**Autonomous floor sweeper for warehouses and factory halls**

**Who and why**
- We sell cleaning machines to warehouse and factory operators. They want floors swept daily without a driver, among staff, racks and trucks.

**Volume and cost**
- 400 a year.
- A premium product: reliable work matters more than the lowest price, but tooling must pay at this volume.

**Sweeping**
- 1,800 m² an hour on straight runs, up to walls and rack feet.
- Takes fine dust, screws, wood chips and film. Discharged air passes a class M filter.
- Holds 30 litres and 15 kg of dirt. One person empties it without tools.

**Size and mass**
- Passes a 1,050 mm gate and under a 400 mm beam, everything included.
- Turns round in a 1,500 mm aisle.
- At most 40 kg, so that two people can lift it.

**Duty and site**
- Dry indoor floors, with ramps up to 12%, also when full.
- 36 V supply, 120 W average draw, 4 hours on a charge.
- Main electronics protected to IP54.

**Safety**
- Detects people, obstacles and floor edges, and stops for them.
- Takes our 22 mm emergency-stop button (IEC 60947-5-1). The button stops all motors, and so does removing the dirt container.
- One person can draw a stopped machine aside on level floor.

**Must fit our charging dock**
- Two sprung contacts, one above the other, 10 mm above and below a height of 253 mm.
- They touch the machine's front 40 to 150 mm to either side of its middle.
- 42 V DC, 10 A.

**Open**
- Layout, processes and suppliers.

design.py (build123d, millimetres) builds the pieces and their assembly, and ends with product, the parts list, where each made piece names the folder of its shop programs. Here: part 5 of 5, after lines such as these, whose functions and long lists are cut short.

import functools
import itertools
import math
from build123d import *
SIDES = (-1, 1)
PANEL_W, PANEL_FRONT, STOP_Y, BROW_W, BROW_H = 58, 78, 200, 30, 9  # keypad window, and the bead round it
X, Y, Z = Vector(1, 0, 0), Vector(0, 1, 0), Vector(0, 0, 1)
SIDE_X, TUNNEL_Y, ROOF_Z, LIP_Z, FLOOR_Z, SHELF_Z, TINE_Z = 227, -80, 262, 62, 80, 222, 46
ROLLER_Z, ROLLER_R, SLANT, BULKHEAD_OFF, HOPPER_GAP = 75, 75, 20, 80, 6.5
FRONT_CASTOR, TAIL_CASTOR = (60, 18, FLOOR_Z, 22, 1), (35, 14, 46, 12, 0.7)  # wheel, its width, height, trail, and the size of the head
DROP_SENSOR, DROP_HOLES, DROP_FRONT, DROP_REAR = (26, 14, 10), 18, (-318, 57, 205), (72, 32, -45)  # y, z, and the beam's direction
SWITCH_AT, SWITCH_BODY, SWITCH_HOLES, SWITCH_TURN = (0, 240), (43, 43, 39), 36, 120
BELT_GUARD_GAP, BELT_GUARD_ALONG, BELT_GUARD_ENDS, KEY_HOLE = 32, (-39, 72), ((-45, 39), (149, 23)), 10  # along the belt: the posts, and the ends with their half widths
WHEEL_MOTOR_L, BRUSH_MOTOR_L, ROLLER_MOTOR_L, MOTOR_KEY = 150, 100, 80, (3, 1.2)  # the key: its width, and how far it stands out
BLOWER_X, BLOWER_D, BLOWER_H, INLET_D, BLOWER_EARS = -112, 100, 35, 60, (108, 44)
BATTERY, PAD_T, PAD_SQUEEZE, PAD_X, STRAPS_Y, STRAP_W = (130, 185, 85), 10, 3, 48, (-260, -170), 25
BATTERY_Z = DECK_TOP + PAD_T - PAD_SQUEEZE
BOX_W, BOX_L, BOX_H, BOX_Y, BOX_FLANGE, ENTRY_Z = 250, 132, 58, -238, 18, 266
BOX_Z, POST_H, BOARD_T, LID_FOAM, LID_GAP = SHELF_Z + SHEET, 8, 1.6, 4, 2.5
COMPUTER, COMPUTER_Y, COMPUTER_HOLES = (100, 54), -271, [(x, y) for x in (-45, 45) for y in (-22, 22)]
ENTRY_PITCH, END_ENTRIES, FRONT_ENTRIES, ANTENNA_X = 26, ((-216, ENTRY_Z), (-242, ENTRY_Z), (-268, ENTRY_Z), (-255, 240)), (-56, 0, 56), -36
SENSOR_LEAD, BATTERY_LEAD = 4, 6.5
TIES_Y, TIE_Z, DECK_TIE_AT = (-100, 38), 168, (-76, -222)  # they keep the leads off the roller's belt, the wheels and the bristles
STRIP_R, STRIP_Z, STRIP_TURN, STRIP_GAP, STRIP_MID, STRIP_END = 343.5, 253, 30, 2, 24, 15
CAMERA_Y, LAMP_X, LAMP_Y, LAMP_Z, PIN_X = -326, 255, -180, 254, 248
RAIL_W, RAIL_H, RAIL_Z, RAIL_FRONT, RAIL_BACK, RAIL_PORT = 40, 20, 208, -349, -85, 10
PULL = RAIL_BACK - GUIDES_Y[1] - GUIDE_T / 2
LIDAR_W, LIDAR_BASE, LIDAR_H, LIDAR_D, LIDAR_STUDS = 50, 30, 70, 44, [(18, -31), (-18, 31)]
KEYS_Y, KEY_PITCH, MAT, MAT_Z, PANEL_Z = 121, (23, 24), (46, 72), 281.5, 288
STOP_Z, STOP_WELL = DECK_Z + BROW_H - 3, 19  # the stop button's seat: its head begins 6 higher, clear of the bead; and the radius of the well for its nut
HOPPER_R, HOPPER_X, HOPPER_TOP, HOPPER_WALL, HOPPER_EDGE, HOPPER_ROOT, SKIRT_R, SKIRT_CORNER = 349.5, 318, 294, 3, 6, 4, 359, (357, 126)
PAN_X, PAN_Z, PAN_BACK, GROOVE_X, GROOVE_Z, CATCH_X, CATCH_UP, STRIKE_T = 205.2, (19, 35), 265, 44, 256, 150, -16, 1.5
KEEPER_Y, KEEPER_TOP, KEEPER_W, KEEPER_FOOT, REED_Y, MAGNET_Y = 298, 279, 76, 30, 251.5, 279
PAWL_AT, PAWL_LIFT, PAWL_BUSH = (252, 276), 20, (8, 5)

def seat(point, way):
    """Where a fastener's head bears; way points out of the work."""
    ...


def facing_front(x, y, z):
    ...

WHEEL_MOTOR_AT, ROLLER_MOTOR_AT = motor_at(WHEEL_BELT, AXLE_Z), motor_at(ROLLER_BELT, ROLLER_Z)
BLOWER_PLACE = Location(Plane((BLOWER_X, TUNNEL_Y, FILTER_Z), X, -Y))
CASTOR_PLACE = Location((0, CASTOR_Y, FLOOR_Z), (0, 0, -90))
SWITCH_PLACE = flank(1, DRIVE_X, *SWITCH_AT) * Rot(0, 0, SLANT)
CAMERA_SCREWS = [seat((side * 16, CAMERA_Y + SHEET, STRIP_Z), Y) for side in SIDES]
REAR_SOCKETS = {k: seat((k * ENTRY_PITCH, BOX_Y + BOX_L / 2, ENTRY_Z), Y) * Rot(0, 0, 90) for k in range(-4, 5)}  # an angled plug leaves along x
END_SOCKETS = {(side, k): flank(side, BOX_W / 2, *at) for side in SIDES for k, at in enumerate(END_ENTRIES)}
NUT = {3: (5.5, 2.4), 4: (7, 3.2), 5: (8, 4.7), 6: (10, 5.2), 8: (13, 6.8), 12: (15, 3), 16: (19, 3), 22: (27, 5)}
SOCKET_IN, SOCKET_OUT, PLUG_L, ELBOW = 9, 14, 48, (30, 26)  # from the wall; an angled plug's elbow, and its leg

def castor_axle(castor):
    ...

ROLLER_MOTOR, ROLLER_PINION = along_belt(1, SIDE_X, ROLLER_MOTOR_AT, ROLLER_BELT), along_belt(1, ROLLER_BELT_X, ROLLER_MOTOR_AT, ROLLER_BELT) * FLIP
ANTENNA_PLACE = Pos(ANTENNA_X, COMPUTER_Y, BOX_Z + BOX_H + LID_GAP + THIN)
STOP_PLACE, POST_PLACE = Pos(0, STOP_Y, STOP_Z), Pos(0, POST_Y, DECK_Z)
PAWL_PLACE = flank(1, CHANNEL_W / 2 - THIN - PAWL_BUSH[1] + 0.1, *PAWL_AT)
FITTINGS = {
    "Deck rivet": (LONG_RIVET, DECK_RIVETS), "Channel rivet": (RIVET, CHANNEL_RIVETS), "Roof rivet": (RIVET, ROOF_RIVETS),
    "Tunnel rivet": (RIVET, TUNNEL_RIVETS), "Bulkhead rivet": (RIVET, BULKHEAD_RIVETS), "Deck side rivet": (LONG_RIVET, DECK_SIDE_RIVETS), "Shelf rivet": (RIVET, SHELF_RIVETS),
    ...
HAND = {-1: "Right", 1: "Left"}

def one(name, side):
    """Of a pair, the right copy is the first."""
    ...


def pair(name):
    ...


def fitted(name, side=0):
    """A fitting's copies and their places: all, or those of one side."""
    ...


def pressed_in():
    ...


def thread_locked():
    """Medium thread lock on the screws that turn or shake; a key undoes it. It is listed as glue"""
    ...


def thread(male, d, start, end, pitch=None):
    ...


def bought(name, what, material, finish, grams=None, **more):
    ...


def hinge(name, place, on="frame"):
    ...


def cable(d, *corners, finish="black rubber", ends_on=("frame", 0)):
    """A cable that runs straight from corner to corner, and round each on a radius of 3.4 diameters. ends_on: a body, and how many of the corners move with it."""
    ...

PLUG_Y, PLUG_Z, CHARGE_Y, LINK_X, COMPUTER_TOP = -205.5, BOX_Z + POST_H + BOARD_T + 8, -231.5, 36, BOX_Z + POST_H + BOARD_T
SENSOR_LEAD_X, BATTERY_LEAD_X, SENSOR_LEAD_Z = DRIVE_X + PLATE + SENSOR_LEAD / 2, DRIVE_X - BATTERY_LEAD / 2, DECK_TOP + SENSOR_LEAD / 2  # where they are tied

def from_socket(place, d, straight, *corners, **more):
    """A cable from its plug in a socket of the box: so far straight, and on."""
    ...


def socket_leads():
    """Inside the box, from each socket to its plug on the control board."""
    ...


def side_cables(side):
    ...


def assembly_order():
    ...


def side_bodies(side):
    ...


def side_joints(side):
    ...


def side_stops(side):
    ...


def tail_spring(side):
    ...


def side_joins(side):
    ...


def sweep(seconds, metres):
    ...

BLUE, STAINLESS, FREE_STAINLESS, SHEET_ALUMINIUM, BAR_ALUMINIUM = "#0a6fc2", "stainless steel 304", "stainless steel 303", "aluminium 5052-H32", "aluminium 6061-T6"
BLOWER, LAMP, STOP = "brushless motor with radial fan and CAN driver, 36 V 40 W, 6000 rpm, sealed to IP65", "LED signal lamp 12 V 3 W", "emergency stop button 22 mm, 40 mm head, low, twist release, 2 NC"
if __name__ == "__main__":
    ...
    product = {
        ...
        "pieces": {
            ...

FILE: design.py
            **bought("Gap pad", "thermal gap pad 44 x 30 x 1.25, self-adhesive, 3 W/m K", "silicone", "light grey plastic"),
            **{name: {"bought": FITTINGS[name][0], "material": "brass", "finish": "nickel", "grams": 14, "threads": [thread(True, 16, Z * 0, Z * -SOCKET_IN, 1.5), thread(True, 12, Z * 4, Z * SOCKET_OUT, 1)]}
               for name in ("Power socket", "Signal socket")},
            **{name: {"bought": FITTINGS[name][0], "material": "TPU", "finish": "black plastic", "grams": 15, "threads": [thread(False, 12, Z * 5, Z * SOCKET_OUT, 1)]} for name in ("Power plug", "Signal plug")},
            **bought("Socket nut", FITTINGS["Socket nut"][0], "brass", "nickel", threads=[thread(False, 16, Z * 0, Z * NUT[16][1], 1.5)]),
            **bought("Socket seal", FITTINGS["Socket seal"][0], "rubber NBR", "black rubber"), **bought("Antenna seal", FITTINGS["Antenna seal"][0], "rubber NBR", "black rubber"),
            **bought("Side brush", "sweeper side brush 455 mm, PP ring, PA bristles", "PP", "#161616 plastic", 480),
            **bought("Roller shell", "sweeper roller brush half shell 154 x 436, PP core, PA bristles", "PP", "#161616 plastic", 430),
            **bought("Filter", "pleated polyester filter cartridge, class M, 2 m2, with its face seal", "polyester", "white", 700),
            **bought("Blower housing", BLOWER, "PBT", "black plastic", 240), **bought("Impeller", BLOWER, "PBT", "black plastic", 80),
            **bought("Battery", "lithium-ion battery 36 V 16 Ah, sealed to IP65, with protection board, 15 A fuse, thermistor and plug", "ABS", "black plastic", 3500),
            **bought("Navigation computer", "single-board computer 5 V 8 W with heat spreader, CAN, Ethernet, IMU, Wi-Fi and LTE", "FR4", "green", 110),
            **bought("Lidar", "2D lidar scanner, 270 degrees, Ethernet, 12 V 3.6 W", "PC", "black plastic", 130),
            **bought("Camera", "3D time-of-flight camera, USB 5 V 2 W", "aluminium", "#0c1016 plastic", 40, threads=[thread(False, 3, X * p.position.X, X * p.position.X + Z * 6) for p in CAMERA_SCREWS]),
            **bought("Side sensor", "ultrasonic distance sensor 16 mm, 12 V 0.3 W", "PBT", "dark grey plastic", 12),
            **bought("Lamp", LAMP, "aluminium", "black paint", 36, threads=[thread(True, 12, Z * 0, Z * -9, 1)]), **bought("Lamp optic", LAMP, "PC", "chrome", 4),
            **bought("Stop switch", STOP, "PA6", "black plastic", 24, threads=[thread(True, 22, Z * 0, Z * -13, 1.5)]), **bought("Stop button", STOP, "PA6", "#c0182e plastic", 10),
            **{name: {"bought": FITTINGS[name][0], "material": "brass", "finish": "nickel", "threads": [thread(False, 12, Z * 0, Z * NUT[12][1], 1)]} for name in ("Lamp nut", "Antenna nut")},
            **bought("Stop nut", FITTINGS["Stop nut"][0], "PA6", "black plastic", threads=[thread(False, 22, Z * 0, Z * NUT[22][1], 1.5)]),
            **bought("Antenna", "Wi-Fi and LTE puck antenna 44 x 9, M12 stud, with its lead", "ABS", "black plastic", 30, threads=[thread(True, 12, Z * 0, Z * -9, 1)]),
            **bought("Strip stud", FITTINGS["Strip stud"][0], STAINLESS, "stainless steel", threads=[thread(True, 4, Z, Z * 10)]),
            **bought("Ring terminal", FITTINGS["Ring terminal"][0], "copper", "tin"), **bought("Grommet", FITTINGS["Grommet"][0], "rubber", "black rubber", flexible=True),
            **bought("Wheel washer", FITTINGS["Wheel washer"][0], "stainless steel", "stainless steel"), **bought("Pawl washer", FITTINGS["Pawl washer"][0], "steel", "zinc steel"),
            **bought("Pawl bush", FITTINGS["Pawl bush"][0], "aluminium", "aluminium"), **bought("Strip sleeve", FITTINGS["Strip sleeve"][0], "brass", "nickel"),
            **bought("Belt guard standoff", FITTINGS["Belt guard standoff"][0], "brass", "nickel", threads=[thread(False, 4, Z * 0, Z * BELT_GUARD_GAP)]),
            **bought("Reed switch", "reed switch with flange, 2 normally open contacts, 12 V 0.5 A", "PBT", "black plastic", 4),
            **bought("Reed magnet", "actuator magnet for the reed switch, in the same case, poles along its length, for up to 18 mm", "PBT", "black plastic", 5),
            **{name: {"bought": FITTINGS[name][0], "finish": finish} for name, finish in (("Backing screw", "blackened steel"), ("Belt guard screw", "blackened steel"), ("Wheel bolt", "blackened steel"), ("Trim screw", "blackened steel"),
                                                                                             ("Grip screw", "stainless steel"), ("Wheel screw", "stainless steel"))},
        },
        "bodies": {
            "frame": ["Tunnel-1"], **side_bodies(-1), **side_bodies(1),
            "roller": ["Roller core-1", "Drive stub-1", "Idle stub-1", "Roller pulley-1", "Roller pulley screw-1", *pair("Roller shell"), *pair("Roller bearing inner ring"), *fitted("Cross bolt"), *fitted("Cross nut")],
            "roller motor": ["Roller motor shaft-1", "Roller pinion-1", "Roller pinion screw-1"],
            "blower": ["Impeller-1"], "castor swivel": ["Castor fork-1"], "castor wheel": ["Castor wheel-1"], "stop button": ["Stop button-1"], "main switch": ["Main switch shaft-1", "Main switch knob-1"],
            "handle": ["Handle rail-1", "Handle stop-1", "Grip plate-1", *fitted("Rail screw"), *fitted("Grip screw")],
            "rear cover": ["Rear cover-1", "Handle post-1", "Handle bar-1", "Handle foot-1", "Post screw-1"],
            "hopper": ["Hopper-1", "Keeper-1", "Reed magnet-1", *pair("Strike"), *fitted("Strike rivet"), *fitted("Keeper rivet"), *fitted("Magnet stud"), *fitted("Magnet nut")], "pawl": ["Pawl-1"],
        },
        "joins": [*pressed_in(), *thread_locked(), *side_joins(-1), *side_joins(1), ["Hopper gasket-1", "Bulkhead-1", "glue"], ["Handle magnet-1", "Tunnel-1", "glue"],
                  ["Gap pad-1", "Electrical box-1", "glue"], ["Main switch knob-1", "Main switch shaft-1", "press"], ["Handle foot-1", "Rear cover-1", "glue"], ["Box gasket-1", "Box lid-1", "glue"],
                  ["Lidar collar-1", "Lidar-1", "rests"], ["Handle bar-1", "Handle post-1", "weld"], ["Deck tie-1", "Deck-1", "tie"]],

        "joints": [
            *side_joints(-1), *side_joints(1), hinge("roller", seat((0, 0, ROLLER_Z), X)), hinge("roller motor", ROLLER_MOTOR), hinge("blower", BLOWER_PLACE),
            hinge("castor swivel", CASTOR_PLACE), hinge("castor wheel", CASTOR_PLACE * castor_axle(FRONT_CASTOR), "castor swivel"),
            {**hinge("main switch", SWITCH_PLACE), "range": [0, SWITCH_TURN], "holds_by": ["Main switch shaft-1", "Main switch-1"]},
            {**hinge("stop button", STOP_PLACE), "type": "slide", "range": [-4, 0], "holds_by": ["Stop button-1", "Stop switch-1"]},
            {**hinge("handle", facing_front(0, RAIL_BACK, RAIL_Z)), "type": "slide", "range": [0, PULL], "holds_by": "hand"},  # a magnet keeps it in; in PUSH the robot is drawn along by it, level on its wheels
            {**hinge("rear cover", POST_PLACE), "type": "slide", "range": [0, 260], "lifts_off": True, "comes_out": True, "holds_by": "hand"},
            {**hinge("pawl", PAWL_PLACE), "range": [0, PAWL_LIFT], "holds_by": "hand", "after": {"rear cover": 260}},
            # The pawl holds the hopper's head, and two magnets hold its foot against the gasket.
            {**hinge("hopper", seat((0, PAN_BACK, TINE_Z), Y)), "type": "slide", "range": [0, 300], "comes_out": True, "holds_by": ["Pawl-1", "Keeper-1"], "after": {"rear cover": 260, "pawl": PAWL_LIFT}},
        ],
        "springs": [tail_spring(side) for side in SIDES],
        "stops": [*side_stops(-1), *side_stops(1), {"joint": "handle", "at": 0, "between": ["Handle stop-1", "Handle magnet-1"]}, {"joint": "handle", "at": PULL, "between": ["Handle stop-1", "Handle guide-2"]},
                  *({"joint": "pawl", "at": at, "between": ["Pawl-1", "Top channel-1"]} for at in (0, PAWL_LIFT))],
        "couples": [*({"follows": f"{HAND[side].lower()} wheel motor", "drive": f"{HAND[side].lower()} wheel", "between": [one("Wheel pinion", side), one("Wheel pulley", side)], "belt": one("Wheel belt", side)} for side in SIDES),
                    {"follows": "roller motor", "drive": "roller", "between": ["Roller pinion-1", "Roller pulley-1"], "belt": "Roller belt-1"}],
        "drives": [*({"joint": f"{HAND[side].lower()} wheel", "by": [one("Wheel motor", side), one("Wheel motor shaft", side)], "rated": 5, "peak": 10, "speed": 382, "brake": True} for side in SIDES),
                   *({"joint": f"{HAND[side].lower()} side brush", "by": [one("Brush motor", side), one("Brush motor shaft", side)], "rated": 1.8, "peak": 3.6, "speed": 600} for side in SIDES),
                   {"joint": "roller", "by": ["Roller motor-1", "Roller motor shaft-1"], "rated": 1, "peak": 2, "speed": 4200},
                   {"joint": "blower", "by": ["Blower housing-1", "Impeller-1"], "rated": 0.06, "peak": 0.12, "speed": 36000}],
        "rolls": {"along": [0, -1, 0], "wheels": [["left wheel", "Tyre-2"], ["right wheel", "Tyre-1"], ["castor wheel", "Castor wheel-1"]]},
        "tools": [{"on": "Hopper-1", "at": [0, 195, sum(PAN_Z) / 2 + HOPPER_WALL], "payload_kg": 15}],
        # Rails. The lithium-ion pack, 36 V 16 Ah, reaches the control board through the main switch: RUN feeds the board, 0 cuts everything, PUSH feeds only the brakes' release inputs (2 A fuse).
        #   36 V battery rail, fused at 15 A; charged at 42 V 10 A from the two strips, through an ideal diode that keeps them dead.
        #   36 V drive rail, 14 A in all: the battery rail behind two relays in series, with a precharge across the second. Each coil has its own channel through an NC contact of the stop button and a contact of the
        #   hopper's reed switch, one in its plus and one in its minus. The controller reads both channels, the link between the relays and the drive rail back.
        #   12 V 1.5 A (lidar, lamps, sensors, relay coils), 5 V 2.5 A (computer, camera, CAN), 3.3 V 0.1 A (controller, keypad): converters on the battery rail. RUN or the dock starts them,
        #   the controller holds them on, and lets go when the battery is low.
        # Loads, each on its own socket of the box. In each end wall: side sensor (12 V, analogue input), lamp (12 V, switched), rear drop sensor (12 V, input), and the supply (left) or the front drop sensor (right).
        #   In the rear wall, from -x to +x: right brush motor (drive rail, 2 A fuse, CAN), right wheel motor (drive rail, 4 A fuse, CAN, release), blower (drive rail, 2 A fuse, CAN), keypad,
        #   lidar (12 V; Ethernet to the computer), stop loops, roller motor (drive rail, 6.3 A fuse, CAN), left wheel motor, left brush motor.
        #   Each motor carries its driver and its encoder. A wheel motor's driver holds its brake off, so that the brake closes when the drive rail is cut.
        #   Camera and antenna are plugged into the computer, the computer into the control board.
        #   On the board each voltage has a series of plugs of its own. In the signal sockets each has a pin of its own (1: 12 V, 2: 0 V, 3: 3.3 V), so that a swapped lead meets no wrong supply.
        "cables": [
            *side_cables(-1), *side_cables(1), *socket_leads(),
            from_socket(REAR_SOCKETS[-2], 5, 35, (BLOWER_PLACE * Pos(42, -12, BLOWER_H)).position),
            from_socket(REAR_SOCKETS[2], 6, 36, (64, -104, 204), (122, -112, ROLLER_MOTOR_AT[1]), (SIDE_X - ROLLER_MOTOR_L, -118, ROLLER_MOTOR_AT[1])),
            from_socket(REAR_SOCKETS[-1], 4, 12, (-29.5, -85, 274), (-29.5, 40, 274), (0, 72, 266), (0, KEYS_Y, 266), (0, KEYS_Y, MAT_Z - BOARD_T)),
            from_socket(REAR_SOCKETS[0], 5, 12, (0, -85, 277), (0, -LIDAR_W / 2, 277)),
            from_socket(REAR_SOCKETS[1], 4, 12, (29.5, -85, 274), (29.5, 40, 274), (9, 68, 269), (9, 165, 269), (0, STOP_Y - 5, 269), (0, STOP_Y - 5, STOP_Z - 23)),
            cable(4, (0, STOP_Y + 5, STOP_Z - 23), (0, STOP_Y + 5, 268.6), (0, REED_Y + 3.9, 268.6)),
            from_socket(END_SOCKETS[-1, 0], SENSOR_LEAD, 15, (-188, -170, 266), (-150, -142, 258), (-142, -136, 180), (-100, -168, 140),
                        *((DECK_TIE_AT[0], DECK_TIE_AT[1] + y, SENSOR_LEAD_Z) for y in (16, -12)), (DECK_TIE_AT[0], -256, 100), (DECK_TIE_AT[0], -300, 100),
                        (-50, *DROP_FRONT[:2]), (-DROP_SENSOR[2] / 2, *DROP_FRONT[:2])),
            from_socket(END_SOCKETS[1, 0], 7, 40, (190, -105, 274), (252, -100, 274), (252, -60, 248), (SWITCH_PLACE * Pos(-SWITCH_BODY[0] / 2, 4, -30)).position),
            cable(BATTERY_LEAD, (54, -295, BATTERY_Z + BATTERY[2]), (54, -295, 204), (150, -235, 196), (228, -218, 176), (BATTERY_LEAD_X, -168, TIE_Z), (BATTERY_LEAD_X, TIES_Y[0] + 21, TIE_Z),
                  (BATTERY_LEAD_X, -66, 222), (SWITCH_PLACE * Pos(-SWITCH_BODY[0] / 2, 0, -12)).position),
            cable(3, (3, BOX_Y + BOX_L / 2 - SOCKET_IN, ENTRY_Z + 4), (6, -200, 274), (6, -255, 274), (6, -255, COMPUTER_TOP)),
            cable(3, (0, CAMERA_Y, STRIP_Z), (0, -293, STRIP_Z), (0, -293, COMPUTER_TOP)),
            cable(3, (ANTENNA_PLACE * Pos(0, 0, -9)).position, (ANTENNA_X, COMPUTER_Y, COMPUTER_TOP)),
            cable(4, (LINK_X, -265, COMPUTER_TOP), (LINK_X, -265, 258), (LINK_X, CHARGE_Y, 258), (LINK_X, CHARGE_Y, PLUG_Z)),
        ],
        "order": assembly_order(),
        "show": [{"move": sweep(2, 0.5), "seconds": 2, "steady": True}, {"light": True, "move": sweep(4, 1.2), "seconds": 2, "steady": True},
                 {"move": {"rear cover": 260, "handle": PULL}, "seconds": 1}, {"move": {"pawl": PAWL_LIFT}, "seconds": 0.3}, {"move": {"hopper": 300}, "seconds": 1}],
        "spec": {"size": [None, None, 350], "grams": 32000, "volts": 36, "watts": 120, "ip": 54, "run_hours": 4},  # IP54 is the rating of the electrical box; the body is open below
    }
